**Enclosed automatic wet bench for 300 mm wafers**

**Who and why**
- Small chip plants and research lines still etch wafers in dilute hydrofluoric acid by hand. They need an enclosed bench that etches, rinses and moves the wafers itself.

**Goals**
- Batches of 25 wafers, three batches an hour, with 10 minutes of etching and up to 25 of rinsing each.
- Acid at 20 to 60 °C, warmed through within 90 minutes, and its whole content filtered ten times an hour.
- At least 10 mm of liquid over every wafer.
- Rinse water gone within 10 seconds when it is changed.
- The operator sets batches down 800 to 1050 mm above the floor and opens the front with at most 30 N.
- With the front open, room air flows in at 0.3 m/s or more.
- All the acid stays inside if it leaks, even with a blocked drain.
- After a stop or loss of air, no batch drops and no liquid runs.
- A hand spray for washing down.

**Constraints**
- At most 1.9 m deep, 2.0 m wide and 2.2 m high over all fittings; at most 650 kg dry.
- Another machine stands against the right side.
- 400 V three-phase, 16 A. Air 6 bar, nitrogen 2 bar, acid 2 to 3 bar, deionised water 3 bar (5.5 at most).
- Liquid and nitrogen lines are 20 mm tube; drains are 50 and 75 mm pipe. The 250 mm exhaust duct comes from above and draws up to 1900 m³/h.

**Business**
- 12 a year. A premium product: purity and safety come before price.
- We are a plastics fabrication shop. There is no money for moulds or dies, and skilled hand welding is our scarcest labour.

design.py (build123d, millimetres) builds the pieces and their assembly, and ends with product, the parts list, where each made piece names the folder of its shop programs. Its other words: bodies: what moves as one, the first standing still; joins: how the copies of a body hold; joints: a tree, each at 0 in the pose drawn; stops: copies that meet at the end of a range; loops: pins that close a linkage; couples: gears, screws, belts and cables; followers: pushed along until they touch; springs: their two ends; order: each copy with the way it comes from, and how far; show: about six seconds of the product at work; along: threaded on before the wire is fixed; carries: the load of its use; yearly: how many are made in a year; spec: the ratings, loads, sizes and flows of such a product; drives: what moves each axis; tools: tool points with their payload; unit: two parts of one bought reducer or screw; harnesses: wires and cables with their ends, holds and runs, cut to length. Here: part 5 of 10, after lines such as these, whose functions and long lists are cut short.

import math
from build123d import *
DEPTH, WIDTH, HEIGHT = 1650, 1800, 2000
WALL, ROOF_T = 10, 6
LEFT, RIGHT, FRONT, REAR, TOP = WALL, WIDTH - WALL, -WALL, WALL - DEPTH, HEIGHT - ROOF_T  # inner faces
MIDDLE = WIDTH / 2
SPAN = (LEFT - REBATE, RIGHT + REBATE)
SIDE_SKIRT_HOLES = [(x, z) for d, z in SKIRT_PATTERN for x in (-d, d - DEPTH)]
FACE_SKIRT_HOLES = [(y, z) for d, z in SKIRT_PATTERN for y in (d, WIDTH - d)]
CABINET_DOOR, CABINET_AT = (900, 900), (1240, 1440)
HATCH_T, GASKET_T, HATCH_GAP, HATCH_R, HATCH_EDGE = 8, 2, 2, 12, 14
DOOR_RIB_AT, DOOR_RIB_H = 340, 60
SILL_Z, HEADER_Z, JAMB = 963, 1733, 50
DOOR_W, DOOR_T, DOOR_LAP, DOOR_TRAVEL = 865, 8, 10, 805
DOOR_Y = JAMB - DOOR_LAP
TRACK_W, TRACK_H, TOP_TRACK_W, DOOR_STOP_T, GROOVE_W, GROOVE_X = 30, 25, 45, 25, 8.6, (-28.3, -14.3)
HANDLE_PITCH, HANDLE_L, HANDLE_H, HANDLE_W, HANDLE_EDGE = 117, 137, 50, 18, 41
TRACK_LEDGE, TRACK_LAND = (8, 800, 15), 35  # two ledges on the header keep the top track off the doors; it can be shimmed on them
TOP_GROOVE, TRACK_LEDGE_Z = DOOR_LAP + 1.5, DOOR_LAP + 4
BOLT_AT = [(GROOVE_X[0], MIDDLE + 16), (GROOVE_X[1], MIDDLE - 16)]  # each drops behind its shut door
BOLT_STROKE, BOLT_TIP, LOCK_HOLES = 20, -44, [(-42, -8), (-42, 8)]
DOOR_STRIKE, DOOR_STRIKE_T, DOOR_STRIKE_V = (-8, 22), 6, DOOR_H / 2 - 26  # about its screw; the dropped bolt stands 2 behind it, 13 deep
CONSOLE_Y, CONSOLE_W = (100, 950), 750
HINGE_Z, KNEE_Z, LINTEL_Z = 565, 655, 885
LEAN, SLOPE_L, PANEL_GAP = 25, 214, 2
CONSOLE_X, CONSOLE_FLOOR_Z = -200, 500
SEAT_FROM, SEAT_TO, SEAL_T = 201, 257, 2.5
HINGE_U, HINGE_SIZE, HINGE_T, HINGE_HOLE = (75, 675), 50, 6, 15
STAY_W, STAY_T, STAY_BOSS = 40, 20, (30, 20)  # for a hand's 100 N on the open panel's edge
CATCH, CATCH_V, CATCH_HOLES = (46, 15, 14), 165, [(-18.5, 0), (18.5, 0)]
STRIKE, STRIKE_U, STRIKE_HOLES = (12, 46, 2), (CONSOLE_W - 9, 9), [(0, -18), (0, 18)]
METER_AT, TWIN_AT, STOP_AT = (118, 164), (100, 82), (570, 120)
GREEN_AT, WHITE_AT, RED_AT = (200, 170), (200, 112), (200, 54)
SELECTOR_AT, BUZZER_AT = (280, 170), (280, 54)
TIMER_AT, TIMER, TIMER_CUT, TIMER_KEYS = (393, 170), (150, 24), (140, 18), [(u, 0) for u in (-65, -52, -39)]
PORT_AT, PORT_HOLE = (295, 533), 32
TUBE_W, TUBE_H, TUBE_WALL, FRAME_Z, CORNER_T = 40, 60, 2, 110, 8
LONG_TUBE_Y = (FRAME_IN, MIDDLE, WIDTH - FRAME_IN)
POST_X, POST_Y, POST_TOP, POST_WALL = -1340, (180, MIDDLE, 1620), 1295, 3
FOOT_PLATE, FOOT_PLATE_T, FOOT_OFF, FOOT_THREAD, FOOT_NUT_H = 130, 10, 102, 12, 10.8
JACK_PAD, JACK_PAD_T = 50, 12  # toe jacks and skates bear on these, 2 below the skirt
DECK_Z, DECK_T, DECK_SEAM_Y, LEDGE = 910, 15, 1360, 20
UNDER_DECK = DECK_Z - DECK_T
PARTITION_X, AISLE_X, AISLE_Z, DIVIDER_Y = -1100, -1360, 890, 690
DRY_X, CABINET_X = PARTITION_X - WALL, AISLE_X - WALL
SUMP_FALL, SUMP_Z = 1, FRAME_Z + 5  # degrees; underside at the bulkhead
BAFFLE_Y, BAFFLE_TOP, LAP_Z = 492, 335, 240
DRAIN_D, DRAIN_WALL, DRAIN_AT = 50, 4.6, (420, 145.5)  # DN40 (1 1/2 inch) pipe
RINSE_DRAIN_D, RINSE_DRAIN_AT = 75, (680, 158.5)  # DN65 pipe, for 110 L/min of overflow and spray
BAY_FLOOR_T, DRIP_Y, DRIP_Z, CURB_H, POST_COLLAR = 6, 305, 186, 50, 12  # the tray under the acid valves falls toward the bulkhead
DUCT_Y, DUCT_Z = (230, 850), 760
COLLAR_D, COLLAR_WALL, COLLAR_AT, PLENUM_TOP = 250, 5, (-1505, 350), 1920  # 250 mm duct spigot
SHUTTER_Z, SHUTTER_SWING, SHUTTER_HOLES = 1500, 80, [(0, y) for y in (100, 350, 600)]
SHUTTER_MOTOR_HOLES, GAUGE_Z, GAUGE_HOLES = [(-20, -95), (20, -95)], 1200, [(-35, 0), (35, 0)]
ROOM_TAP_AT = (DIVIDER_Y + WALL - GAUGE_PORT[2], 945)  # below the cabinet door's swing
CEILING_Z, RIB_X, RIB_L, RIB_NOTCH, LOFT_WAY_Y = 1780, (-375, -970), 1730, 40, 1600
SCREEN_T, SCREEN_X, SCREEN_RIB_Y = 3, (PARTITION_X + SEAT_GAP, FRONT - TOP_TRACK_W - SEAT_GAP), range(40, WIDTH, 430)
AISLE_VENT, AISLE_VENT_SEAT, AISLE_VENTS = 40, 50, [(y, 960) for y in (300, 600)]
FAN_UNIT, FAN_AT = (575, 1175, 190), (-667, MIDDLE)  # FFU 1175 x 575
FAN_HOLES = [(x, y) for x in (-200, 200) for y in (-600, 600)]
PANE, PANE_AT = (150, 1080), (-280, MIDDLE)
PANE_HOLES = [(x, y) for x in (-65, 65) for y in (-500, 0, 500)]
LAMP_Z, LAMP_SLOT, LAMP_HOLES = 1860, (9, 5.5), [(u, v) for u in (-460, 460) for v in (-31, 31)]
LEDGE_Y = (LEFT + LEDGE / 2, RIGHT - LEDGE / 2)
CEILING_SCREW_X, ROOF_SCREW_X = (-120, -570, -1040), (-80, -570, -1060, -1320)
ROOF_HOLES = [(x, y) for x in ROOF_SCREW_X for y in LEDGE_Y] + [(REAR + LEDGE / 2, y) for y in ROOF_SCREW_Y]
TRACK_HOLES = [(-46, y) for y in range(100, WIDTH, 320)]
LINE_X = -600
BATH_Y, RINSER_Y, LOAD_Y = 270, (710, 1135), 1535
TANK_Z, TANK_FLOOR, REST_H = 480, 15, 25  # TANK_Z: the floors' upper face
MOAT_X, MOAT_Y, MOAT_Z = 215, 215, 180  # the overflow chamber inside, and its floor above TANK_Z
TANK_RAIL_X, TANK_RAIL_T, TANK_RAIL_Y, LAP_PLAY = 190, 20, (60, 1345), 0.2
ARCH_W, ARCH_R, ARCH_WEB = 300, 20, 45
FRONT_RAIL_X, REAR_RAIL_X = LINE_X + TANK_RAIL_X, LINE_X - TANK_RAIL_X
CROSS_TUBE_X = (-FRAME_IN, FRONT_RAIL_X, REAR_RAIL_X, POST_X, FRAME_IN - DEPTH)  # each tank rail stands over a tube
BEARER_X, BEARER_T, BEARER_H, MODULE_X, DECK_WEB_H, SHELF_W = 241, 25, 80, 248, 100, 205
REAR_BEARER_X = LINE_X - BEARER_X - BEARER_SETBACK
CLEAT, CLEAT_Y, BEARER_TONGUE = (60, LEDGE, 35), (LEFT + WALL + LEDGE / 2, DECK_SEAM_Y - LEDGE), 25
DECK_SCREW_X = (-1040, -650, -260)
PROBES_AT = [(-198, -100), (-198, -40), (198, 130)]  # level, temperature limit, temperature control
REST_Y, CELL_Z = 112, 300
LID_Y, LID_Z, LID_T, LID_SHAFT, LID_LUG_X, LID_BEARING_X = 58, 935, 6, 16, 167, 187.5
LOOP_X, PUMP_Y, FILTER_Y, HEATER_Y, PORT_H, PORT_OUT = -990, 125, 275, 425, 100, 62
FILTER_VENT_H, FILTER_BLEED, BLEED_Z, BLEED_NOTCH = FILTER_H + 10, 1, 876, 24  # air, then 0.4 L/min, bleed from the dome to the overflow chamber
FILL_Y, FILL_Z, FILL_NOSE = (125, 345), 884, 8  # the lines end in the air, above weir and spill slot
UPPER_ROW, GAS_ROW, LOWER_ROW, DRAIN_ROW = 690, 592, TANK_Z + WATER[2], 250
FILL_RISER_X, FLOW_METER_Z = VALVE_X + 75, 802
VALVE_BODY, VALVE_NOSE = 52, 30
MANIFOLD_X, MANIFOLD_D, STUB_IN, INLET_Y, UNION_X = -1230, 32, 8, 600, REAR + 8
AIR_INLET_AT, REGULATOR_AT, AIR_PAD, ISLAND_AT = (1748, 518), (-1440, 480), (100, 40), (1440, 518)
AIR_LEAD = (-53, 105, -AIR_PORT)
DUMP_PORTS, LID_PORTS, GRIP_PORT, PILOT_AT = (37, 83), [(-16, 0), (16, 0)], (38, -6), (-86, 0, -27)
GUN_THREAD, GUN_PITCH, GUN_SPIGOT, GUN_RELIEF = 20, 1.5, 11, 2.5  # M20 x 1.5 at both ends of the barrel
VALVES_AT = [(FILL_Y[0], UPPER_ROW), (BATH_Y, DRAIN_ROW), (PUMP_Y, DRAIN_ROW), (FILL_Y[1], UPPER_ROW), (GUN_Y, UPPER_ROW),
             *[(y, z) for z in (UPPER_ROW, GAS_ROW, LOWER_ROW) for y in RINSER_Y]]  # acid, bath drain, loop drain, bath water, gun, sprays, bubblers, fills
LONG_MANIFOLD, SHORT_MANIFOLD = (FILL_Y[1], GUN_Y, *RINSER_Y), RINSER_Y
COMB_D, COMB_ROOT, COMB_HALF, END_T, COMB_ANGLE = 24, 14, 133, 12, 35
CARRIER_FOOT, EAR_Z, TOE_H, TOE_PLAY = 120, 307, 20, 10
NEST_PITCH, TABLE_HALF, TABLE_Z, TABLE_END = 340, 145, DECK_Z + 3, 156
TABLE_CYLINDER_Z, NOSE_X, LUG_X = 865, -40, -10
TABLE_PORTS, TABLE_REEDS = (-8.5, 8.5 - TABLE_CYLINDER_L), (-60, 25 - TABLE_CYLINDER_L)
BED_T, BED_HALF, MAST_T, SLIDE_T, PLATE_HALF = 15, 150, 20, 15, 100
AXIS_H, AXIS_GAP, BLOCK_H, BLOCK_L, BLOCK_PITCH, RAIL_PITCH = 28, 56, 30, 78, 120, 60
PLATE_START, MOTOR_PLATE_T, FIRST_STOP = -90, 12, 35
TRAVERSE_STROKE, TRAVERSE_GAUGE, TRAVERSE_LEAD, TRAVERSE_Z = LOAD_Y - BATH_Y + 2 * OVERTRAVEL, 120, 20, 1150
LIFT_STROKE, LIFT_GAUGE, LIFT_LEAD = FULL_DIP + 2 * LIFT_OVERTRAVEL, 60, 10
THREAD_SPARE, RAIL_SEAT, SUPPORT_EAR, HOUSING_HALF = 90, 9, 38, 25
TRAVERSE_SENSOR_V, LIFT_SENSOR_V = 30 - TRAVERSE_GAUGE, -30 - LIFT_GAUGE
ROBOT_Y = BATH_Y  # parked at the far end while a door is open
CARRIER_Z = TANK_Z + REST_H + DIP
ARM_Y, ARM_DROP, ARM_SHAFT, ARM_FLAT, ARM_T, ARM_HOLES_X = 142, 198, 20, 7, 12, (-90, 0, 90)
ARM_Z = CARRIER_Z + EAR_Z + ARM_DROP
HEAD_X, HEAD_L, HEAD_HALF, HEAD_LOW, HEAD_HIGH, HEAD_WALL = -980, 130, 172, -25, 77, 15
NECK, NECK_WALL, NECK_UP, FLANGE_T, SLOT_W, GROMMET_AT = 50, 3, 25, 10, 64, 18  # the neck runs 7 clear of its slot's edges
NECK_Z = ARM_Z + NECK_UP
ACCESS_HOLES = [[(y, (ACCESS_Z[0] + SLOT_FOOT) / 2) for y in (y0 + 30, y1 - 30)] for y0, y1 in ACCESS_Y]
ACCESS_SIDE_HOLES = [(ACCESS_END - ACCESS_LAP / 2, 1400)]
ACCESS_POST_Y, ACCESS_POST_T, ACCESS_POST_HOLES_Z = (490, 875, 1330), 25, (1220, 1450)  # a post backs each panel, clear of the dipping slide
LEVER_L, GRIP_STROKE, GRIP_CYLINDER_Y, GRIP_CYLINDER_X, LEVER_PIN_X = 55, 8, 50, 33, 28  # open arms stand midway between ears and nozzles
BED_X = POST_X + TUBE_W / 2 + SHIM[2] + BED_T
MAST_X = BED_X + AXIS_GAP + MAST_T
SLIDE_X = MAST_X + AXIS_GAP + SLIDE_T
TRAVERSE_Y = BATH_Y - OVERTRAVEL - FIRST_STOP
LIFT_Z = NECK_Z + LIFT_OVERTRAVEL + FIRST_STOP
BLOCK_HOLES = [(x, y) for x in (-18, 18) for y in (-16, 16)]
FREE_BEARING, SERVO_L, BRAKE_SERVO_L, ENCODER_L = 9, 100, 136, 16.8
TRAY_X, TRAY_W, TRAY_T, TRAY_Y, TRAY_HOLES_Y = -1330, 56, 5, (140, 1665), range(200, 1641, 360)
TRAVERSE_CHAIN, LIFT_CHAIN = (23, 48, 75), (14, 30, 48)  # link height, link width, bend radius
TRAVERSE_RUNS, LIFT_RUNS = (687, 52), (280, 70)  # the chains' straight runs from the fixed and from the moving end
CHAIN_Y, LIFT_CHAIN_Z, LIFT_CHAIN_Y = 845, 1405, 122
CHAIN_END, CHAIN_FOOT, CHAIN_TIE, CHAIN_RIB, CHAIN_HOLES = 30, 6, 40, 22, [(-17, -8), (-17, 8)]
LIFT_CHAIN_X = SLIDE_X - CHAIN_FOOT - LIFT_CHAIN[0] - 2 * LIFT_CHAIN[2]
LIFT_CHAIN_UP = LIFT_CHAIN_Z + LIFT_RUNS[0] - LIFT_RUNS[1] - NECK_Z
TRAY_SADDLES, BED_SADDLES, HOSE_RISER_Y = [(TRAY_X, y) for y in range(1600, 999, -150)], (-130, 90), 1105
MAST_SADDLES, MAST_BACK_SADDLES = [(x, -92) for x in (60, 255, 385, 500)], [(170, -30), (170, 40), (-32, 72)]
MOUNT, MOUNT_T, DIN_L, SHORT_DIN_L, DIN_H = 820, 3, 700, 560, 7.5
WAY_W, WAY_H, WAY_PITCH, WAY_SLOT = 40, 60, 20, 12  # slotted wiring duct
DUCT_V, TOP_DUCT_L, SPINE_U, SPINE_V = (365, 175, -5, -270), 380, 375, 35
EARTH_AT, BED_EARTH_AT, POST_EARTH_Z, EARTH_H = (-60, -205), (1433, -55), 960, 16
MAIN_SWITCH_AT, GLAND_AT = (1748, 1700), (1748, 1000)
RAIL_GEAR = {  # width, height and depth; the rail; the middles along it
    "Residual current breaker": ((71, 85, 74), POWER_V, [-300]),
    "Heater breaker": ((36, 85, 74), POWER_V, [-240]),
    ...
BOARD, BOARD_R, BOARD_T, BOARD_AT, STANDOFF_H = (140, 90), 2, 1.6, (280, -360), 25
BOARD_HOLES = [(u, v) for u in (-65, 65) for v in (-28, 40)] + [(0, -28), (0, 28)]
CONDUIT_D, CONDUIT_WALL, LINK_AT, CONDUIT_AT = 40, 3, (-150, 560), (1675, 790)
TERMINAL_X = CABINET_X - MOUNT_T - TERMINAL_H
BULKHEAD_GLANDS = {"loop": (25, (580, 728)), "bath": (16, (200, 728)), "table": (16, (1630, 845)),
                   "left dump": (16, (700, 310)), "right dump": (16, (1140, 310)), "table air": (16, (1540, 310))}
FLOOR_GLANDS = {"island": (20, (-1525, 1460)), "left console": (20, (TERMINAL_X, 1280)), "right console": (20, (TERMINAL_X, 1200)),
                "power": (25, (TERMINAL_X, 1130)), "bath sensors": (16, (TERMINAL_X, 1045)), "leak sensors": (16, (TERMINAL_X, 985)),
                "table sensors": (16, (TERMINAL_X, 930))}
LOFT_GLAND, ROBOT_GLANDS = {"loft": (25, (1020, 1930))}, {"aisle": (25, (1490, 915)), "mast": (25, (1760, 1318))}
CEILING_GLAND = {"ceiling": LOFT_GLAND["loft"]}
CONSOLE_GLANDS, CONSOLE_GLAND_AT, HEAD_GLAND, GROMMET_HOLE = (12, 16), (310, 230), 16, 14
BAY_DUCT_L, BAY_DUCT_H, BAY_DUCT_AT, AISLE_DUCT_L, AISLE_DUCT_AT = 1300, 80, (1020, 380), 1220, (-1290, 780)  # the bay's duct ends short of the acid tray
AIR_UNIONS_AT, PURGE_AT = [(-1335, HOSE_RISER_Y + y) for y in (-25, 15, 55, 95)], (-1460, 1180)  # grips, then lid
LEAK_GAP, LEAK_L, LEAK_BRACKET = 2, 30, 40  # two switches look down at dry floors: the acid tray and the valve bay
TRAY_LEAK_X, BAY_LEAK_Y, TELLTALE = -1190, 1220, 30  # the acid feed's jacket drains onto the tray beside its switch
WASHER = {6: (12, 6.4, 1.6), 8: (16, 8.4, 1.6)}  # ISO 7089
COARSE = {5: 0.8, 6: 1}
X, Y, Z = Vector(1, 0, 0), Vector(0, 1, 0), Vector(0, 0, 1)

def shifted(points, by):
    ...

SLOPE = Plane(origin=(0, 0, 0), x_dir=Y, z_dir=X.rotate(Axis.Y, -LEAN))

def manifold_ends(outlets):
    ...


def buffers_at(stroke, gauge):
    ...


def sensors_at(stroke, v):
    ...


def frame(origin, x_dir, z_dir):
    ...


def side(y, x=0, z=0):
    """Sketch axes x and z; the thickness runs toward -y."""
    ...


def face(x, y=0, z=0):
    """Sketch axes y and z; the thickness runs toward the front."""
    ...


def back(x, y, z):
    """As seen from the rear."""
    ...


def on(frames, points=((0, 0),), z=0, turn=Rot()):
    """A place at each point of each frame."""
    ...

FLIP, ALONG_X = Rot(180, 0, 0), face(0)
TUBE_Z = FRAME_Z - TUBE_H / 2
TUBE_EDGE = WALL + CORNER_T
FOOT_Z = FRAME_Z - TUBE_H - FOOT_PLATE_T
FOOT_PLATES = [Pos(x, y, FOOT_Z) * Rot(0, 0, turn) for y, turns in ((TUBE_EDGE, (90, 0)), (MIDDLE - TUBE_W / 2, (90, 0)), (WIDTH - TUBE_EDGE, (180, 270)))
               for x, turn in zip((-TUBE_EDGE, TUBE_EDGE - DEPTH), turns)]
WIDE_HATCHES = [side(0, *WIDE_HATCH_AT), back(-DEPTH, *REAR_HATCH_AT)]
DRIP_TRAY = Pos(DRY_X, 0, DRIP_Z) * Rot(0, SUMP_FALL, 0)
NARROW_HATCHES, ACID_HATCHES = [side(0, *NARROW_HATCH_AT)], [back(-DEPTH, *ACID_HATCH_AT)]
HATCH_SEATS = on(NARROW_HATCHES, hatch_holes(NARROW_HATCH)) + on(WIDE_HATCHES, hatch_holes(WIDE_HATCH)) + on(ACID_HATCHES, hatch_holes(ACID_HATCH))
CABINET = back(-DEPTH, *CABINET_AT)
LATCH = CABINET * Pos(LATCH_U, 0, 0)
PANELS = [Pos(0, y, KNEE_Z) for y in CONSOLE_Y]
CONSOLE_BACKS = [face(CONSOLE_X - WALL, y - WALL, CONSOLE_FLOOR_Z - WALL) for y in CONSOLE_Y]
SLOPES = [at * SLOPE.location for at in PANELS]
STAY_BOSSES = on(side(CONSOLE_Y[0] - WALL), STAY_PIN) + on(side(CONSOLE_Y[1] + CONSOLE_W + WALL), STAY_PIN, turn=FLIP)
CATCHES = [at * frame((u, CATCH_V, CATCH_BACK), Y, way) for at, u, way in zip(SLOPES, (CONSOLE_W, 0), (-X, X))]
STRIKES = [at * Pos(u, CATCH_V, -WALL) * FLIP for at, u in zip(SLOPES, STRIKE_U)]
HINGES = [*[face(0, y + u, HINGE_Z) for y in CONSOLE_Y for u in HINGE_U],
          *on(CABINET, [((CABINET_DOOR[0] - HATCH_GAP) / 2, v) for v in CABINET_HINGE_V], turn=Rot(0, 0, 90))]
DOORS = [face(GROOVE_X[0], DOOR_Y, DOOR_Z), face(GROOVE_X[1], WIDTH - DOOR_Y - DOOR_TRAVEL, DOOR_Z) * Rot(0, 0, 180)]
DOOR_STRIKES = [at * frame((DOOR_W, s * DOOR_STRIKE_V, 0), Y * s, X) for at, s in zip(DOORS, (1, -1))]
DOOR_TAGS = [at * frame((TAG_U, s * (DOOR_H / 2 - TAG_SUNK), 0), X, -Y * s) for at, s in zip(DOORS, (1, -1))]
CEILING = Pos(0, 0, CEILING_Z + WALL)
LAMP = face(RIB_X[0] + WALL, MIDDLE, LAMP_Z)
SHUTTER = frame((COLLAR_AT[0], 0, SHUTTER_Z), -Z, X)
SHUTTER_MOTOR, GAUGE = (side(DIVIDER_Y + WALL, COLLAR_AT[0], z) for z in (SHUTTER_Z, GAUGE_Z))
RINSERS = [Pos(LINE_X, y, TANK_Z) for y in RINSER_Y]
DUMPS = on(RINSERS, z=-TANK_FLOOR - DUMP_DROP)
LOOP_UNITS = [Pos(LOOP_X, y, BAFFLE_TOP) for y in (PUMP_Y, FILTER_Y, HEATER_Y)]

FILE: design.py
FLOW_METER = Pos(LINE_X + FILL_RISER_X, FILL_Y[0], FLOW_METER_Z) * Rot(0, 180, 0)
JACKET = back(DRY_X - VALVE_BODY, *VALVES_AT[0])
LEAK_SEATS = on([Pos(TRAY_LEAK_X, LEFT + LEAK_BRACKET / 2, DRIP_Z + (DRY_X - TRAY_LEAK_X) * math.tan(math.radians(SUMP_FALL))),
                 Pos(DRY_X - LEAK_BRACKET / 2, BAY_LEAK_Y, FRAME_Z + BAY_FLOOR_T)], z=LEAK_GAP + LEAK_L)
BLEED_ENDS = [LOOP_UNITS[1] * Pos(0, 0, FILTER_VENT_H), back(LINE_X - MOAT_X - WALL, FILTER_Y, BLEED_Z), LEAK_SEATS[0] * Pos(-TELLTALE, 0)]
VALVES = on(face(DRY_X), VALVES_AT)
MANIFOLDS = [(LONG_MANIFOLD, UPPER_ROW), (SHORT_MANIFOLD, GAS_ROW), (SHORT_MANIFOLD, LOWER_ROW)]
LOAD = Pos(LINE_X, LOAD_Y, DECK_Z)
TABLE_CYLINDER = face(LINE_X + NOSE_X, LOAD_Y, TABLE_CYLINDER_Z)
NESTS = [Pos(LINE_X - x, LOAD_Y, TABLE_Z + DECK_T) for x in (0, NEST_PITCH)]
CARRIERS = [Pos(LINE_X, ROBOT_Y, CARRIER_Z), NESTS[1]]
BED, MAST = AXES = [frame((BED_X, TRAVERSE_Y, TRAVERSE_Z), Y, X), frame((MAST_X, ROBOT_Y, LIFT_Z), -Z, X)]
STROKES, GAUGES = (TRAVERSE_STROKE, LIFT_STROKE), (TRAVERSE_GAUGE, LIFT_GAUGE)
SADDLES = [BED * Pos(ROBOT_Y - TRAVERSE_Y, 0, 0), MAST * Pos(LIFT_Z - NECK_Z, 0, 0)]
SPINDLES = on(AXES, z=AXIS_H, turn=ALONG_X)
FREE_ENDS = [at * Pos(0, 0, stroke + THREAD_SPARE + FREE_BEARING / 2) for at, stroke in zip(SPINDLES, STROKES)]
NUTS = on(SADDLES, [(HOUSING_HALF, 0)], AXIS_H, ALONG_X)
MOTORS = on(SPINDLES, z=PLATE_START - MOTOR_PLATE_T)
RAILS = [on(axis, [(0, -g), (0, g)]) for axis, g in zip(AXES, GAUGES)]
RISERS = [on(saddle, [(0, -g), (0, g)]) for saddle, g in zip(SADDLES, GAUGES)]
BUFFERS = [at * Rot(0, 0, a) for axis, stroke, g in zip(AXES, STROKES, GAUGES) for at, a in zip(on(axis, buffers_at(stroke, g)), (0, 180))]
SENSORS = on(BED, sensors_at(TRAVERSE_STROKE, TRAVERSE_SENSOR_V)) + on(MAST, sensors_at(LIFT_STROKE, LIFT_SENSOR_V))
TRAY = Pos(0, 0, TRAVERSE_Z + BED_HALF + TRAY_T)
CHAINS = [TRAY * Pos(TRAY_X, CHAIN_Y, 0) * Rot(0, 0, -90), frame((LIFT_CHAIN_X, ROBOT_Y + LIFT_CHAIN_Y, LIFT_CHAIN_Z), Z, X)]
CHAIN_ENDS = [at * Pos(fixed - moving, 0, high + 2 * r) * FLIP
              for at, (high, _, r), (fixed, moving) in zip(CHAINS, (TRAVERSE_CHAIN, LIFT_CHAIN), (TRAVERSE_RUNS, LIFT_RUNS))]
MOVING_TAB = frame((SLIDE_X, ROBOT_Y + LIFT_CHAIN_Y, NECK_Z + LIFT_CHAIN_UP), Z, X)
LIFT_MOTOR = MOTORS[1] * Rot(0, 0, -90)
NECK_ENDS = [face(SLIDE_X, ROBOT_Y, NECK_Z), back(HEAD_X, ROBOT_Y, NECK_Z)]
HEAD = Pos(HEAD_X, ROBOT_Y, ARM_Z)
SHAFTS = [HEAD * Pos(0, -ARM_Y, 0) * FLIP, HEAD * Pos(0, ARM_Y, 0)]
ARMS = [frame((LINE_X, ROBOT_Y + s * (ARM_Y - ARM_FLAT), ARM_Z), X * s, -Y * s) for s in (-1, 1)]
ARM_SEATS = on(ARMS, [(x, 0) for x in ARM_HOLES_X], ARM_T)
GRIPS = [frame((HEAD_X + HEAD_WALL, ROBOT_Y + s * GRIP_CYLINDER_Y, ARM_Z + LEVER_L), Y * s, X) for s in (-1, 1)]
GEAR = back(CABINET_X - MOUNT_T, *CABINET_AT)
MAIN_SWITCH = back(-DEPTH, *MAIN_SWITCH_AT)
QUARTER = Rot(0, 0, 90)
ISLAND, LID_ACTUATOR = face(DRY_X, *ISLAND_AT), face(DRY_X, LID_Y, LID_Z)
REGULATOR = frame((REGULATOR_AT[0], RIGHT - WALL, REGULATOR_AT[1]), -X, Y)
PANEL_DUCTS, SIDE_DUCTS = on(GEAR, [(0, v) for v in DUCT_V[1:]]), on(GEAR, [(s * SPINE_U, SPINE_V) for s in (-1, 1)], turn=QUARTER)
BAY_DUCT, AISLE_DUCT = back(DRY_X, *BAY_DUCT_AT), Pos(*AISLE_DUCT_AT, AISLE_Z) * QUARTER
STANDOFFS = on(GEAR, shifted(BOARD_HOLES, BOARD_AT))
EARTH_STUDS = [*on(GEAR, [EARTH_AT]), face(POST_X + TUBE_W / 2, POST_Y[2], POST_EARTH_Z), *on(BED, [BED_EARTH_AT])]
MANIFOLD_ENDS = [frame((MANIFOLD_X, y, z), -X, way) for outlets, z in MANIFOLDS for y, way in zip(manifold_ends(outlets), (-Y, Y))]
PURGE_CAP, SWITCH_CAP = MANIFOLD_ENDS.pop(3), MANIFOLD_ENDS.pop(2)
AIR_UNIONS = on(Pos(0, 0, AISLE_Z), [*AIR_UNIONS_AT, PURGE_AT]) + [back(-DEPTH, *ROOM_TAP_AT)]
TABLE_ELBOW, TABLE_FITTING = (TABLE_CYLINDER * frame((0, -15, z), -Z, -Y) for z in TABLE_PORTS)
AIR_FITTINGS = [*[at * back(-32.75, 0, z) for at in DUMPS for z in DUMP_PORTS], TABLE_FITTING, *on(LID_ACTUATOR, LID_PORTS, -72, FLIP)]
GRIP_ELBOWS = on(GRIPS, [GRIP_PORT], 36, Rot(0, 0, 180))
GROMMET = frame((SLIDE_X + FLANGE_T + GROMMET_AT, ROBOT_Y + NECK / 2, NECK_Z), X, Y)
TIE_SADDLES = [*on(TRAY, TRAY_SADDLES, turn=QUARTER), *on(BED, [(HOSE_RISER_Y - TRAVERSE_Y, v) for v in BED_SADDLES], -BED_T, FLIP * QUARTER),
               *on(MAST, MAST_SADDLES), *on(MAST, MAST_BACK_SADDLES[:1], -MAST_T, QUARTER * FLIP), *on(MAST, MAST_BACK_SADDLES[1:], -MAST_T, FLIP)]

# Each gland with its thread and its place; the nuts stand on the side that they seal against.
GLAND_KINDS = {12: "Probe gland", 16: "Small gland", 20: "Medium gland", 25: "Loom gland"}
GLANDS = {**{name: (d, face(PARTITION_X, *at)) for name, (d, at) in BULKHEAD_GLANDS.items()},
          **{name: (d, Pos(*at, AISLE_Z)) for name, (d, at) in FLOOR_GLANDS.items()},
          **{name: (d, face(AISLE_X, *at)) for name, (d, at) in LOFT_GLAND.items()},
          **{name: (d, back(x, *at)) for x, glands in ((CABINET_X, ROBOT_GLANDS), (DRY_X, CEILING_GLAND)) for name, (d, at) in glands.items()},
          **{name: (d, at * Pos(*CONSOLE_GLAND_AT) * FLIP) for name, d, at in zip(("probe", "cells"), CONSOLE_GLANDS, CONSOLE_BACKS)},
          "head": (HEAD_GLAND, HEAD * face(HEAD_WALL, 0, NECK_UP))}


def bridges(host, up, along, bundle, *points):
    return [(host, Plane(origin=p, x_dir=along, z_dir=up), bundle) for p in points]


def spot(place, *local):
    """A point of a piece, in the product's frame."""
    return (place * Pos(*local)).position


# Tie bridges along each way, in the order in which the bundle passes them: the plate that carries them, and the bundle's size.
UNDER_FLOOR, UNDER_DUCT, LOFT_Z, LOOP_Z, LOOP_U, TRUNK_U = AISLE_Z - WALL, DUCT_Z - WALL, CEILING_Z + WALL, 612, 170, 240
METER_LOOP_Z, BEARER_FACE = 634, BEARER_X + BEARER_T / 2
RISER_Y = [WAY_PITCH * ((y + PILOT_AT[0] - 18) // WAY_PITCH) for y, _ in VALVES_AT]  # the duct's slot for each valve's hose
BRIDGES = {
    "supply": bridges("Right upper wall-1", -Y, Z, 13, *[(-1585, RIGHT, z) for z in (1150, 1285, 1420)]),
    "mains": bridges("Right upper wall-1", -Y, X, 11, (-1480, RIGHT, 1805)) + bridges("Aisle wall-1", -X, Y, 11, (CABINET_X, 1682, 1805)),
    "exhaust": bridges("Plenum divider-1", Y, Z, 8, *[(-1420, DIVIDER_Y + WALL, z) for z in (1330, 1560, 1790)]),
    "interlock": bridges("Aisle floor-1", Z, X, 5, (-1560, 1420, AISLE_Z)),
    "lift motor": bridges("Right upper wall-1", -Y, Z, 14, (-1480, RIGHT, 1220)),
    "mast sensors": bridges("Aisle wall-1", -X, Z, 8, (CABINET_X, 1720, 1170)) + bridges("Aisle wall-1", -X, Y, 8, (CABINET_X, 1650, 980)),
    "aisle": bridges("Aisle floor-1", Z, Y, 13, (AISLE_DUCT_AT[0], 1420, AISLE_Z), (AISLE_DUCT_AT[0], 140, AISLE_Z)),
    "earth": bridges("Aisle floor-1", Z, Y, 8, (AISLE_DUCT_AT[0], 1560, AISLE_Z)),
    "loft rear": bridges("Ceiling-1", Z, Y, 16, *[(-1030, y, LOFT_Z) for y in (1250, 1375, 1500)]),
    "loft side": bridges("Ceiling-1", Z, X, 16, (-900, LOFT_WAY_Y, LOFT_Z)) + bridges("Ceiling-1", Z, X, 12, *[(x, LOFT_WAY_Y, LOFT_Z) for x in (-685, -550, -420, -320)]),
    "loft front": bridges("Ceiling-1", Z, Y, 12, *[(-170, y, LOFT_Z) for y in range(1500, 1000, -120)]),
    "loop": bridges("Duct floor-1", -Z, Y, 16, (TERMINAL_X, 832, UNDER_DUCT), (TERMINAL_X, 680, UNDER_DUCT))
    + bridges("Duct floor-1", -Z, X, 16, (-1290, 580, UNDER_DUCT)),
    "pump": bridges("Bulkhead-1", X, Y, 7, *[(PARTITION_X, y, 560) for y in (470, 345, 220)]),
    "bath": bridges("Duct floor-1", -Z, Y, 12, *[(-1500, y, UNDER_DUCT) for y in (830, 700, 570, 445, 320)])
    + bridges("Duct floor-1", -Z, X, 9, (-1280, 235, UNDER_DUCT)) + bridges("Rear bearer-1", -X, Z, 9, (REAR_BEARER_X - BEARER_T / 2, 200, 850)),
    "table bay": bridges("Aisle floor-1", -Z, X, 9, (-1235, 930, UNDER_FLOOR)) + bridges("Aisle floor-1", -Z, Y, 9, *[(-1170, y, UNDER_FLOOR) for y in range(1085, 1521, 145)]),
    "table": bridges("Load deck-1", -Z, X, 7, *[(x, 1650, UNDER_DECK) for x in (-940, -770, -540)]),
    "leak": bridges("Aisle floor-1", -Z, Y, 7, (-1250, 1110, UNDER_FLOOR)) + bridges("Bulkhead-1", -X, Z, 7, (DRY_X, 1220, 740), (DRY_X, 1220, 480))
    + bridges("Bulkhead-1", -X, Z, 4, (DRY_X, BAY_LEAK_Y, 280)),
    "tray leak": bridges("Bulkhead-1", -X, Y, 4, (DRY_X, 210, 430), (DRY_X, 110, 430)) + bridges("Left lower wall-1", Y, Z, 4, (TRAY_LEAK_X, LEFT, 330)),
    "acid pilots": bridges("Bulkhead-1", -X, Y, 9, (DRY_X, 290, BAY_DUCT_AT[1])) + bridges("Bulkhead-1", -X, Y, 7, (DRY_X, 100, BAY_DUCT_AT[1])),
    "nitrogen": bridges("Bulkhead-1", -X, Z, 3, (DRY_X, 460, 470)),
    "island": bridges("Bulkhead-1", -X, Z, 11, (DRY_X, 1460, 730)) + bridges("Aisle floor-1", -Z, Y, 5, (-1525, 1650, UNDER_FLOOR))
    + bridges("Right lower wall-1", -Y, Z, 5, (REGULATOR_AT[0] - AIR_LEAD[0], RIGHT, 720)),
    "consoles": bridges("Aisle floor-1", -Z, Y, 20, (-1270, 1500, UNDER_FLOOR)),
    "probe": bridges("Deck bearer-1", X, Z, 5, (LINE_X + BEARER_FACE, BATH_Y + PROBES_AT[2][1], 850)),
    "cell": bridges("Deck bearer-1", -Z, Y, 5, *[(LINE_X + BEARER_X, y, UNDER_DECK - BEARER_H) for y in (820, 940, 1060)]),
    "air": bridges("Right lower wall-1", -Y, X, 8, (-1240, RIGHT, AIR_INLET_AT[1])),
    "pilots": bridges("Bulkhead-1", -X, Z, 7, *[(DRY_X, y, z + math.copysign(55, BAY_DUCT_AT[1] - z)) for y, (_, z) in zip(RISER_Y, VALVES_AT)]),
    "aisle air": bridges("Bulkhead-1", -X, Z, 10, (DRY_X, 1180, 460), (DRY_X, 1180, 720)),
    "table air": bridges("Bulkhead-1", X, Z, 8, (PARTITION_X, 1540, 440), (PARTITION_X, 1540, 700)),
    "dumps": bridges("Rear tank rail-1", -Z, X, 8, *[(REAR_RAIL_X, y, TANK_Z - TANK_FLOOR - ARCH_WEB) for y in RINSER_Y]),
    "room": bridges("Plenum divider-1", Y, Z, 4, (-1585, DIVIDER_Y + WALL, 1085)),
}
for hand, y, slope in zip(("Left", "Right"), CONSOLE_Y, SLOPES):
    BRIDGES[f"{hand} back"] = (bridges(f"{hand} console back-1", X, Y, 20 if hand == "Right" else 10, *[(CONSOLE_X, y + u, LOOP_Z) for u in (540, 380)])
                               + bridges(f"{hand} console back-1", X, Y, 10, (CONSOLE_X, y + LOOP_U, LOOP_Z)))
    BRIDGES[f"{hand} meter"] = (bridges(f"{hand} console back-1", X, Y, 6, (CONSOLE_X, y + LOOP_U, METER_LOOP_Z))
                                + bridges(f"{hand} console panel-1", -X, Y, 6, (FRONT, y + LOOP_U, METER_LOOP_Z)))
    BRIDGES[f"{hand} panel"] = (bridges(f"{hand} console panel-1", -X, Y, 10, (FRONT, y + LOOP_U, LOOP_Z))
                                + bridges(f"{hand} console panel-1", -SLOPE.z_dir, SLOPE.y_dir, 8, *[spot(slope, TRUNK_U, v, -WALL) for v in (35, 95)])
                                + bridges(f"{hand} console panel-1", -SLOPE.z_dir, Y, 5, *[spot(slope, u, STOP_AT[1], -WALL) for u in (350, 490)]))
ALL_BRIDGES = [bridge for way in BRIDGES.values() for bridge in way]

WHITE, NATURAL, BLACK, GREY = "#f4f5fa plastic", "#ece8dc plastic", "#202024 plastic", "#a8aaae plastic"
RED, YELLOW = "#dc3a34 plastic", "#f5a81e plastic"
PP, PVDF, HDPE = ("PP", WHITE), ("PVDF", NATURAL), ("HDPE", "#f0f0ea plastic")
PFA, FOAM, EPDM = ("PFA", "white plastic"), ("foam", "black rubber"), ("rubber EPDM", "#d8d8da plastic")
STEEL, ALUMINIUM = ("mild steel S235", "white paint"), ("aluminium 6061-T6", "aluminium")
COATED_STAINLESS, COATED_ALUMINIUM = ("stainless steel 316L", "#3c4a44 paint"), ("aluminium 6061-T6", "#3c4a44 paint")


def made(stock, places, **more):
    return {"material": stock[0], "finish": stock[1], **more}, places


def bought(name, material, finish, grams, places, **more):
    return {"bought": name, "material": material, "finish": finish, "grams": grams, **more}, places


def standard(name, places, finish="stainless steel"):
    return {"bought": name, "finish": finish}, places

def with_washers(name, m, length, seats):
    """Loaded cap screws whose heads would bear on plastic, or over a wide hole."""
    return {f"{name} washer": standard(f"ISO7089 M{m}", seats), f"{name} screw": standard(f"ISO4762 M{m}x{length}", on(seats, z=WASHER[m][2]))}


def threads(male, d, pitch, z0, z1, points=((0, 0),)):
    return [{"male": male, "d": d, "pitch": pitch, "from": [u, v, z0], "to": [u, v, z1]} for u, v in points]


def thread(male, d, pitch, start, end):
    return {"male": male, "d": d, "pitch": pitch, "from": list(start), "to": list(end)}


def inert_screws(material, m, length, places, head="socket"):
    """Screws that stand in acid or its fumes."""
    finish, density = {"PVDF": (NATURAL, 1.8), "PEEK": ("#b8a888 plastic", 1.3), "stainless steel 316": (COATED_STAINLESS[1], 8)}[material]
    return bought(f"{'PTFE-coated ' * (density > 2)}{material} {head} screw M{m} x {length}", material, finish, round(density * m * m * (length + 2 * m) / 1400, 1),
                  places, threads=threads(True, m, COARSE[m], 0 if head == "socket" else -m, -length))


def inert_washers(seats):
    return bought("PVDF washer 6.4 x 12 x 1.6", *PVDF, 0.2, seats)


def beside_feet(stations):
    return [at * Rot(0, 0, a) * ALONG_X for at in stations for a in (0, 180)]


def round_feet(stations):
    ends = Pos(0, COMB_HALF + END_T - CARRIER_FOOT) * ALONG_X
    return beside_feet(stations) + [at * Rot(0, 0, a) * ends for at in stations for a in (90, 270)]


def between_feet(stations):
    return on(stations, [(0, REST_Y), (0, -REST_Y)])


def gun_thread(male, shoulder, way):
    return thread(male, GUN_THREAD, GUN_PITCH, (shoulder + way * GUN_RELIEF * male, 0, 0), (shoulder + way * GUN_SPIGOT, 0, 0))


def on_rail(piece, name, grams, finish=GREY):
    _, v, across = RAIL_GEAR[piece]
    return {piece: bought(name, "PA6", finish, grams, on(GEAR, [(u, v) for u in across]))}


def leaf_seats(hinges, leaf):
    return on(hinges, [(s * HINGE_HOLE, leaf * HINGE_HOLE) for s in (-1, 1)], HINGE_T)


def pipe_pairs(place):
    return [at * turn for at in on(RINSERS, z=place[2]) for turn in (Rot(), FLIP)]


BARREL = threads(True, 22, 1.5, -2, -16)
BUTTON = "push button 22 mm, flush, lit 24 V"
TWIN_BUTTON = "twin push button 22 mm, on and off"
SELECTOR = "selector switch 22 mm, hand and automatic, 24 V"
PROCESS_TIMER = "slim LED process timer 150 x 24, three keys, 24 V 2 W, IP65"
STOP_BUTTON = "emergency stop button 22 mm, 40 mm head, twist release"
HINGE = "polyamide hinge 50 x 50"
MAGNET_CATCH = "sealed magnetic catch 46 x 15 x 14 with floating poles and strike, 50 N"
DOOR_LOCK = "solenoid door bolt 24 V 8 W, stroke 20, with a tag reader in the bolt, two safety outputs and a bolt contact"
QUARTER_TURN = "quarter-turn latch M22 with tongue 45"
HOSE = "coiled hose FEP 8 x 6 with 1/4 NPT ends"
FAN = "low fan filter unit 1175 x 575 x 190, H14, 980 m3/h, with EC motor 230 V 150 W"
SHUTTER_DRIVE = "damper actuator 24 V 2 W, 5 N m, self-locking, with shaft clamp"
LID_DRIVE = "pneumatic vane actuator F05, square 11, 90 degrees, 24 N m, with two end switches"
DUMP_DRIVE = "PP air cylinder 50 x 30, double-acting and spring-extended (300 to 400 N), PVDF rod, 1178 N at 6 bar"  # the flap seats 5 before the stroke ends
TABLE_DRIVE = "stainless round air cylinder 25 x 340 with two reed switches, 295 N at 6 bar"
GRIP_DRIVE = "air cylinder 20 x 8, spring-extended, with rod eye and a reed switch with M8 socket"
TRAVERSE_GUIDE = "profile rail and carriage 20, standard, 1483 long, 17.8 kN"
LIFT_GUIDE = "profile rail and carriage 20, standard, 713 long, 17.8 kN"
TRAVERSE_SCREW, LIFT_SCREW = "ball screw and nut 20 x 20, thread 1375 long", "ball screw and nut 20 x 10, thread 605 long"
SERVO = "brushless servo motor 400 W, 1.27 N m, 60 mm square, with angled M17 and M12 sockets"
PUMP = "sealless PVDF centrifugal pump with brushless motor, 24 V 100 W, 12 L/min at 1.2 bar, IP67, union ends and casing drain"
HEATER = "PVDF inline heater 230 V 3000 W with thermostat and thermal fuse, IP66, union ends and drain port"
AIR_UNIT = "air service unit G1/4, 800 L/min: lock-out valve, filter-regulator with gauge, monitored soft-start dump valve 24 V 3 W with pressure switch"
VALVE = "PFA diaphragm valve with air actuator, normally closed, 20 mm compression ends with clamp rings"
FIXED_SUPPORT = "fixed screw support BK15, block 70 x 48, axis 28 high"
FREE_SUPPORT = "free screw support BF15, block 70 x 48, axis 28 high"
ISOLATOR = "main switch handle with detent, plate 64 x 64, centre fixing M22"
WIDE_CHAIN, NARROW_CHAIN = "drag chain 18 x 37 inside, R 75, travel 1300", "drag chain 10 x 20 inside, R 48, travel 525"
CHAIN_THREADS = threads(False, 4, 0.7, -CHAIN_FOOT, 0, CHAIN_HOLES)
JOURNAL_THREAD = threads(True, 15, 1, -36, -43)
CARRIAGES = [[at * Pos(s * BLOCK_PITCH / 2, 0, 0) * Rot(0, 0, 90 - 90 * s) for at in risers for s in (-1, 1)] for risers in RISERS]  # nipples outward
CARRIAGE_THREADS = threads(False, 5, 0.8, BLOCK_H, BLOCK_H - 6, BLOCK_HOLES)

# Each piece with what it is, and the places of its copies.
PIECES = {
    # Base frame
    "Long tube": made(STEEL, [face(TUBE_EDGE - DEPTH, y, TUBE_Z) for y in LONG_TUBE_Y]),
    "Cross tube": made(STEEL, [side(y - TUBE_W / 2, x, TUBE_Z) for y in LONG_TUBE_Y[1:] for x in CROSS_TUBE_X]),
    "Robot post": made(STEEL, [Pos(POST_X, y, FRAME_Z) for y in POST_Y]),
    "Post bar": made(STEEL, [Pos(POST_X + TUBE_W / 2 - POST_WALL, y, TRAVERSE_Z) for y in POST_Y]),
    "Tube cap": made(STEEL, [*[Pos(POST_X, y, POST_TOP) for y in POST_Y], face(-TUBE_EDGE, MIDDLE, TUBE_Z), back(TUBE_EDGE - DEPTH, MIDDLE, TUBE_Z)]),
    "Corner plate": made(STEEL, [
        *[frame((x, y, 0), X * s, -Y * s) for y in (WALL + CORNER_T / 2, RIGHT - CORNER_T / 2) for x, s in ((0, -1), (-DEPTH, 1))],
        *[frame((x, y, 0), Y * s, X * s) for y, s in ((0, 1), (WIDTH, -1)) for x in (FRONT - CORNER_T / 2, REAR + CORNER_T / 2)]]),
    "Foot plate": made(STEEL, FOOT_PLATES),
    "Jack pad": made(STEEL, on(FOOT_PLATES[:2] + FOOT_PLATES[4:], [(5, 5)], -JACK_PAD_T)),
    "Levelling foot": bought("levelling foot M12 x 50, base 60, 500 kg", "stainless steel", "stainless steel", 120,
                             on(FOOT_PLATES, [(FOOT_OFF, FOOT_OFF)], -FOOT_Z), threads=threads(True, FOOT_THREAD, 1.75, 26, 76)),
    "Foot nut": standard("ISO4032 M12", on(FOOT_PLATES, [(FOOT_OFF, FOOT_OFF)], -FOOT_NUT_H)),
    # Shell
    "Left lower wall": made(PP, [side(LEFT)]),
    "Left upper wall": made(PP, [side(LEFT)]),
    "Right lower wall": made(PP, [side(WIDTH)]),
    "Right upper wall": made(PP, [side(WIDTH)]),
    "Front wall": made(PP, [face(FRONT)]),
    "Jamb": made(PP, [face(FRONT, y, SILL_Z) for y in (SPAN[0], WIDTH - JAMB)]),
    "Header": made(PP, [face(FRONT, SPAN[0], HEADER_Z)]),
    "Rear lower wall": made(PP, [face(-DEPTH)]),
    "Rear upper wall": made(PP, [face(-DEPTH)]),
    "Skirt screw": standard("ISO10642 M6x16", on(side(0), SIDE_SKIRT_HOLES) + on(side(WIDTH), SIDE_SKIRT_HOLES, turn=FLIP)
                            + on(face(0), FACE_SKIRT_HOLES) + on(face(-DEPTH), FACE_SKIRT_HOLES, turn=FLIP)),
    "Roof": made(PP, [Pos(0, 0, TOP)]),
    "Roof ledge": made(PP, [Pos(0, y, TOP) for y in LEDGE_Y]),
    "Front roof ledge": made(PP, [Pos(FRONT - LEDGE / 2, 0, TOP) * QUARTER]),
    "Rear roof ledge": made(PP, [Pos(REAR + LEDGE / 2, 0, TOP) * QUARTER]),
    "Short roof ledge": made(PP, [Pos(0, LEDGE_Y[1], TOP)]),
    "Roof screw": standard("ISO10642 M5x20", on(Pos(0, 0, HEIGHT), ROOF_HOLES)),
    "Sump wedge": made(PP, [side(y + LEDGE / 2, PARTITION_X, FRAME_Z) for y in LONG_TUBE_Y]),
    "Front sump bearer": made(PP, [side(y - TUBE_W / 2, FRONT_RAIL_X, FRAME_Z) for y in LONG_TUBE_Y[1:]]),
    "Rear sump bearer": made(PP, [side(y - TUBE_W / 2, REAR_RAIL_X, FRAME_Z) for y in LONG_TUBE_Y[1:]]),
    "Sump floor": made(PP, [Pos(PARTITION_X, LEFT, SUMP_Z) * Rot(0, -SUMP_FALL, 0) * Pos(WALL * math.tan(math.radians(SUMP_FALL)), 0, 0)]),
    "Bay floor": made(PP, [Pos(0, 0, FRAME_Z)]),
    "Drip tray": made(PP, [DRIP_TRAY]),
    "Drip curb": made(PP, [side(DRIP_Y + WALL, DRY_X, DRIP_Z)]),
    "Post sleeve": made(PP, [Pos(POST_X, POST_Y[0], FRAME_Z + BAY_FLOOR_T)]),
    "Post collar": made(PP, [Pos(POST_X, y, FRAME_Z + BAY_FLOOR_T) for y in POST_Y[1:]]),
    "Bulkhead": made(PP, [face(DRY_X)]),
    "Partition": made(PP, [face(DRY_X)]),
    "Access frame": made(PP, [face(DRY_X)]),
    "Left access panel": made(PP, [face(DRY_X)]),
    "Middle access panel": made(PP, [face(DRY_X)]),
    "Right access panel": made(PP, [face(DRY_X)]),
    "Access screw": inert_screws("PVDF", 6, 20, on(face(PARTITION_X), sum(ACCESS_HOLES, ACCESS_SIDE_HOLES)
                                                   + [(y, z) for y in ACCESS_POST_Y for z in ACCESS_POST_HOLES_Z])),
    "Access post": made(PP, [side(y, DRY_X) for y in ACCESS_POST_Y]),
    "Aisle floor": made(PP, [Pos(0, 0, AISLE_Z - WALL)]),
    "Aisle wall": made(PP, [face(CABINET_X)]),
    "Aisle vent": bought("PP weld-in non-return vent 50, bore 40, with a gravity flap", *PP, 25, on(face(AISLE_X), AISLE_VENTS)),
    "Sump baffle": made(PP, [side(BAFFLE_Y + WALL)]),
    "Sump drain": made(PP, [back(PARTITION_X, *DRAIN_AT)]),
    "Rinse drain": made(PP, [back(PARTITION_X, *RINSE_DRAIN_AT)]),
    "Leak bracket": made(PP, on(LEAK_SEATS, z=-DECK_T)),
    "Front tank rail": made(PP, [face(FRONT_RAIL_X - TANK_RAIL_T / 2)]),
    "Rear tank rail": made(PP, [face(REAR_RAIL_X - TANK_RAIL_T / 2)]),
    "Pump shelf": made(PP, [Pos(PARTITION_X, LEFT, BAFFLE_TOP - DECK_T)]),
    # Exhaust
    "Duct side": made(PP, [side(y, REAR, DUCT_Z) for y in (DUCT_Y[0], DUCT_Y[1] + WALL, ACCESS_POST_Y[0] + WALL / 2)]),  # the third is a web under a post
    "Duct floor": made(PP, [Pos(REAR, DUCT_Y[0] - WALL, DUCT_Z - WALL)]),
    "Plenum divider": made(PP, [side(DIVIDER_Y + WALL)]),
    "Plenum cap": made(PP, [Pos(REAR, LEFT, PLENUM_TOP - WALL)]),
    "Exhaust collar": made(PP, [Pos(*COLLAR_AT, PLENUM_TOP)]),
    "Shutter boss": made(PP, [frame((COLLAR_AT[0], LEFT, SHUTTER_Z), X, Y)]),
    "Shutter shaft": made(PP, [SHUTTER]),
    "Shutter blade": made(PP, on(SHUTTER, z=6)),
    "Shutter screw": inert_screws("PVDF", 5, 25, on(SHUTTER, SHUTTER_HOLES, 12)),
    "Shutter actuator": bought(SHUTTER_DRIVE, "PC", "#e07820 plastic", 420, [SHUTTER_MOTOR]),
    "Shutter actuator hub": bought(SHUTTER_DRIVE, "steel", "zinc steel", 80, [SHUTTER_MOTOR * FLIP]),
    "Exhaust sensor": bought("differential pressure sensor 0 to 500 Pa, 4-20 mA, two limit contacts, 24 V", "PC", GREY, 150, [GAUGE]),
    "Divider screw": standard("ISO4762 M5x12", on(SHUTTER_MOTOR, SHUTTER_MOTOR_HOLES, -3, FLIP) + on(GAUGE, GAUGE_HOLES, -3, FLIP)),
    # Decks
    "Rear deck ledge": made(PP, [Pos(PARTITION_X + LEDGE / 2, 0, UNDER_DECK) * Rot(0, 0, 90)]),
    "Side deck ledge": made(PP, [Pos(0, LEDGE_Y[1], UNDER_DECK)]),
    "Deck web": made(PP, [side(DECK_SEAM_Y + LEDGE / 2)]),
    "Deck bearer": made(PP, [face(LINE_X + BEARER_X - BEARER_T / 2, 0, UNDER_DECK)]),
    "Rear bearer": made(PP, [face(REAR_BEARER_X - BEARER_T / 2, 0, UNDER_DECK)]),
    "Bearer cleat": made(PP, [Pos(REAR_BEARER_X, y, UNDER_DECK - BEARER_TONGUE - CLEAT[2]) for y in CLEAT_Y]),
    "Bearer screw": inert_screws("PVDF", 6, 45, [Pos(REAR_BEARER_X, y, UNDER_DECK) for y in CLEAT_Y], "countersunk"),
    "Deck stop": made(PP, [Pos(FRONT - TRACK_W + LEDGE / 2, 0, UNDER_DECK + LEDGE) * Rot(0, 0, 90)]),  # keeps the loose decks in their places
    "Front bath deck": made(PP, [Pos(0, 0, UNDER_DECK)]),
    "Front deck": made(PP, [Pos(0, 0, UNDER_DECK)]),
    "Rear bath deck": made(PP, [Pos(0, 0, UNDER_DECK)]),
    "Rear deck": made(PP, [Pos(0, 0, UNDER_DECK)]),
    "Rinser deck": made(PP, [Pos(LINE_X, 0, UNDER_DECK)]),
    "Load deck": made(PP, on(LOAD, z=-DECK_T)),
    "Deck screw": inert_screws("PVDF", 5, 25, [Pos(x, LEDGE_Y[1], DECK_Z) for x in DECK_SCREW_X], "countersunk"),
    # Ceiling
    "Ceiling ledge": made(PP, [Pos(0, y, CEILING_Z) for y in LEDGE_Y]),
    "Ceiling": made(PP, on(CEILING, z=-WALL)),
    "Ceiling rib": made(PP, [face(x, MIDDLE - RIB_L / 2, CEILING_Z + WALL) for x in RIB_X]),
    "Screen rib": made(PP, [side(y, 0, CEILING_Z) for y in SCREEN_RIB_Y]),
    "Air screen": made(("PP", "translucent white plastic"), [Pos(0, 0, HEADER_Z)]),
    "Ceiling screw": standard("ISO4762 M5x20", on(CEILING, [(x, y) for x in CEILING_SCREW_X for y in LEDGE_Y])),
    "Lamp pane": made(("PC", "clear"), on(CEILING, [PANE_AT])),
    "Lamp": bought("LED tube light 40 x 1040 on two feet, 24 V 32 W, IP67", "glass", "white plastic", 1450, [LAMP]),
    "Lamp screw": standard("ISO4762 M5x12", on(LAMP, LAMP_HOLES, 3)),
    "Fan filter unit": bought(FAN, "aluminium", "aluminium", 17000, on(CEILING, [FAN_AT])),
    "Fan wheel": bought(FAN, "aluminium", "black paint", 3000, on(CEILING, [FAN_AT])),
    "Loft screw": standard("ISO4762 M5x12", on(CEILING, shifted(FAN_HOLES, FAN_AT) + shifted(PANE_HOLES, PANE_AT), 3)
                           + on(on(CEILING, BOLT_AT), LOCK_HOLES, 3)),
    # Hatches and cabinet door
    "Wide hatch frame": made(PP, WIDE_HATCHES),
    "Wide gasket": made(FOAM, WIDE_HATCHES),
    "Wide hatch": made(PP, WIDE_HATCHES),
    "Narrow hatch frame": made(PP, NARROW_HATCHES),
    "Narrow gasket": made(FOAM, NARROW_HATCHES),
    "Narrow hatch": made(PP, NARROW_HATCHES),
    "Acid hatch frame": made(PP, ACID_HATCHES),
    "Acid gasket": made(FOAM, ACID_HATCHES),
    "Acid hatch": made(PP, ACID_HATCHES),
    "Hatch insert": bought("knurled stainless heat-set insert M5 x 10 with a head 10 x 2, for a 6.4 hole", "stainless steel", "stainless steel", 2.2,
                           on(HATCH_SEATS, z=-2 * WALL), threads=threads(False, 5, 0.8, WALL + GASKET_T, 0)),
    "Hatch screw": standard("ISO10642 M5x20", HATCH_SEATS),
    "Cabinet frame": made(PP, [CABINET]),
    "Cabinet gasket": made(FOAM, [CABINET]),
    "Cabinet door": made(PP, [CABINET]),
    "Door rib": made(PP, [CABINET * Rot(0, 0, a) * side(DOOR_RIB_AT, -DOOR_RIB_AT, -HATCH_T - DOOR_RIB_H) for a in range(0, 360, 90)]),
    "Latch housing": bought(QUARTER_TURN, "PA6", BLACK, 12, [LATCH], threads=threads(True, 22, 1.5, 0, -19)),
    "Latch spindle": bought(QUARTER_TURN, "zinc", "chrome", 16, [LATCH], threads=threads(False, 5, 0.8, -20, -8)),
    "Latch tongue": bought(QUARTER_TURN, "steel", "zinc steel", 22, on(LATCH, z=-2 * WALL)),
    "Latch screw": standard("ISO4762 M5x12", on(LATCH, z=-2 * WALL - 3, turn=FLIP)),
    # Sliding doors
    "Sill track": made(PP, [Pos(0, 0, SILL_Z)]),
    "Top track": made(PP, [Pos(0, 0, HEADER_Z)]),
    "Track ledge": made(PP, [Pos(FRONT - TRACK_LEDGE[0] / 2, MIDDLE + s * (TRACK_LAND + 5 + TRACK_LEDGE[1] / 2), HEADER_Z + TRACK_LEDGE_Z) for s in (-1, 1)]),
    "Track screw": standard("ISO4762 M5x20", on(CEILING, TRACK_HOLES)),
    "Door stop": made(PP, [back(FRONT, y, SILL_Z) for y in (DOOR_Y, RIGHT)]),
    "Sliding door": made(("PVC", "#8a848b plastic"), DOORS),
    "Door tag": bought("coded rod transponder 3.1 x 12 for a door bolt", "PPS", BLACK, 0.3, DOOR_TAGS),
    "Door strike": made(("stainless steel 316", "stainless steel"), DOOR_STRIKES),
    "Door strike screw": standard("ISO4762 M4x20", on(DOOR_STRIKES, z=DOOR_STRIKE_T)),
    "Bow handle": bought("polyamide bow handle 117, M6 inserts", "PA6", BLACK, 50, on(DOORS, [(HANDLE_EDGE, 0)], DOOR_T / 2),
                         threads=threads(False, 6, 1, 0, 12, [(0, s * HANDLE_PITCH / 2) for s in (-1, 1)])),
    "Handle screw": standard("ISO10642 M6x16", on(DOORS, [(HANDLE_EDGE, s * HANDLE_PITCH / 2) for s in (-1, 1)], -DOOR_T / 2, FLIP)),
    "Door lock": bought(DOOR_LOCK, "PA6", RED, 220, on(CEILING, BOLT_AT)),
    "Door lock bolt": bought(DOOR_LOCK, "stainless steel", "stainless steel", 20, on(CEILING, BOLT_AT)),
    # Consoles
    "Outer cheek": made(PP, [side(CONSOLE_Y[0]), side(CONSOLE_Y[1] + CONSOLE_W + WALL)]),
    "Inner cheek": made(PP, [side(CONSOLE_Y[0] + CONSOLE_W + WALL), side(CONSOLE_Y[1])]),
    "Link conduit": made(PP, [side(CONSOLE_Y[1], *LINK_AT)]),
    "Console conduit": made(PP, [face(DRY_X, *CONDUIT_AT)]),
    "Console floor": made(PP, [Pos(CONSOLE_X, y - WALL, CONSOLE_FLOOR_Z - WALL) for y in CONSOLE_Y]),
    "Left console back": made(PP, CONSOLE_BACKS[:1]),
    "Right console back": made(PP, CONSOLE_BACKS[1:]),
    "Console roof": made(PP, [Pos(CONSOLE_X - WALL, SPAN[0], LINTEL_Z)]),
    "Console seat": made(PP, on(SLOPES, [(0, SEAT_FROM)], -WALL - SEAL_T)),
    "Console seal": made(FOAM, on(SLOPES, [(0, SEAT_FROM)], -WALL - SEAL_T)),
    "Left console panel": made(("PP", "white plastic"), PANELS[:1]),
    "Right console panel": made(("PP", "white plastic"), PANELS[1:]),
    "Console stay": made(PP, [side(y, HINGE_T, HINGE_Z) for y in (CONSOLE_Y[0] + PANEL_GAP + STAY_T, CONSOLE_Y[1] + CONSOLE_W - PANEL_GAP)]),
    "Stay boss": made(PP, STAY_BOSSES),
    "Stay screw": standard("ISO4017 M8x50", on(STAY_BOSSES, z=STAY_BOSS[1])),
    "Console catch": bought(MAGNET_CATCH, "PA6", BLACK, 18, CATCHES),
    "Catch screw": standard("ISO4762 M4x12", on(CATCHES, CATCH_HOLES, 3)),
    "Catch strike": bought(MAGNET_CATCH, "stainless steel 430", "stainless steel", 8, STRIKES),
    "Strike screw": standard("ISO10642 M3x8", on(STRIKES, STRIKE_HOLES, STRIKE[2])),
    "Hinge fixed leaf": bought(HINGE, "PA6", BLACK, 16, HINGES),
    "Hinge moving leaf": bought(HINGE, "PA6", BLACK, 10, HINGES),
    "Hinge wall screw": standard("ISO10642 M5x16", leaf_seats(HINGES[:4], -1), "blackened steel"),
    "Hinge leaf screw": standard("ISO10642 M5x16", leaf_seats(HINGES[:4], 1), "blackened steel"),
    "Door wall screw": standard("ISO10642 M5x14", leaf_seats(HINGES[4:], -1), "blackened steel"),
    "Door leaf screw": standard("ISO10642 M5x14", leaf_seats(HINGES[4:], 1), "blackened steel"),
    "Service port cap": bought("push-in sealing cap 32, head 42", "TPE", "#30323c plastic", 7, [face(0, *PORT_AT)]),
    "Button bezel": bought(BUTTON, "PA6", "#c4c4c6 plastic", 12, on(SLOPES, [GREEN_AT, WHITE_AT, RED_AT]), threads=BARREL),
    "Green lens": bought(BUTTON, "PC", "#86b884 plastic", 3, on(SLOPES, [GREEN_AT])),
    "White lens": bought(BUTTON, "PC", "white plastic", 3, on(SLOPES, [WHITE_AT])),
    "Red lens": bought(BUTTON, "PC", "#ec8890 plastic", 3, on(SLOPES, [RED_AT])),
    "Buzzer": bought("panel buzzer 22 mm, 24 V", "PA6", BLACK, 18, on(SLOPES, [BUZZER_AT]), threads=BARREL),
    "Twin button bezel": bought(TWIN_BUTTON, "PA6", "#d8d8da plastic", 18, on(SLOPES[0], [TWIN_AT]), threads=BARREL),
    "On key": bought(TWIN_BUTTON, "PC", "#5c7c78 plastic", 2, on(SLOPES[0], [TWIN_AT])),
    "Off key": bought(TWIN_BUTTON, "PC", "#d8687a plastic", 2, on(SLOPES[0], [TWIN_AT], turn=Rot(0, 0, 180))),
    "Selector bezel": bought(SELECTOR, "PA6", "#c4c4c6 plastic", 12, on(SLOPES, [SELECTOR_AT]), threads=BARREL),
    "Selector knob": bought(SELECTOR, "PA6", BLACK, 8, on(SLOPES, [SELECTOR_AT])),
    "Process timer": bought(PROCESS_TIMER, "PC", "#343436 plastic", 130, on(SLOPES, [TIMER_AT])),
    "Timer key": bought(PROCESS_TIMER, "PC", "#b8b8b6 plastic", 0.5, on(on(SLOPES, [TIMER_AT]), TIMER_KEYS)),
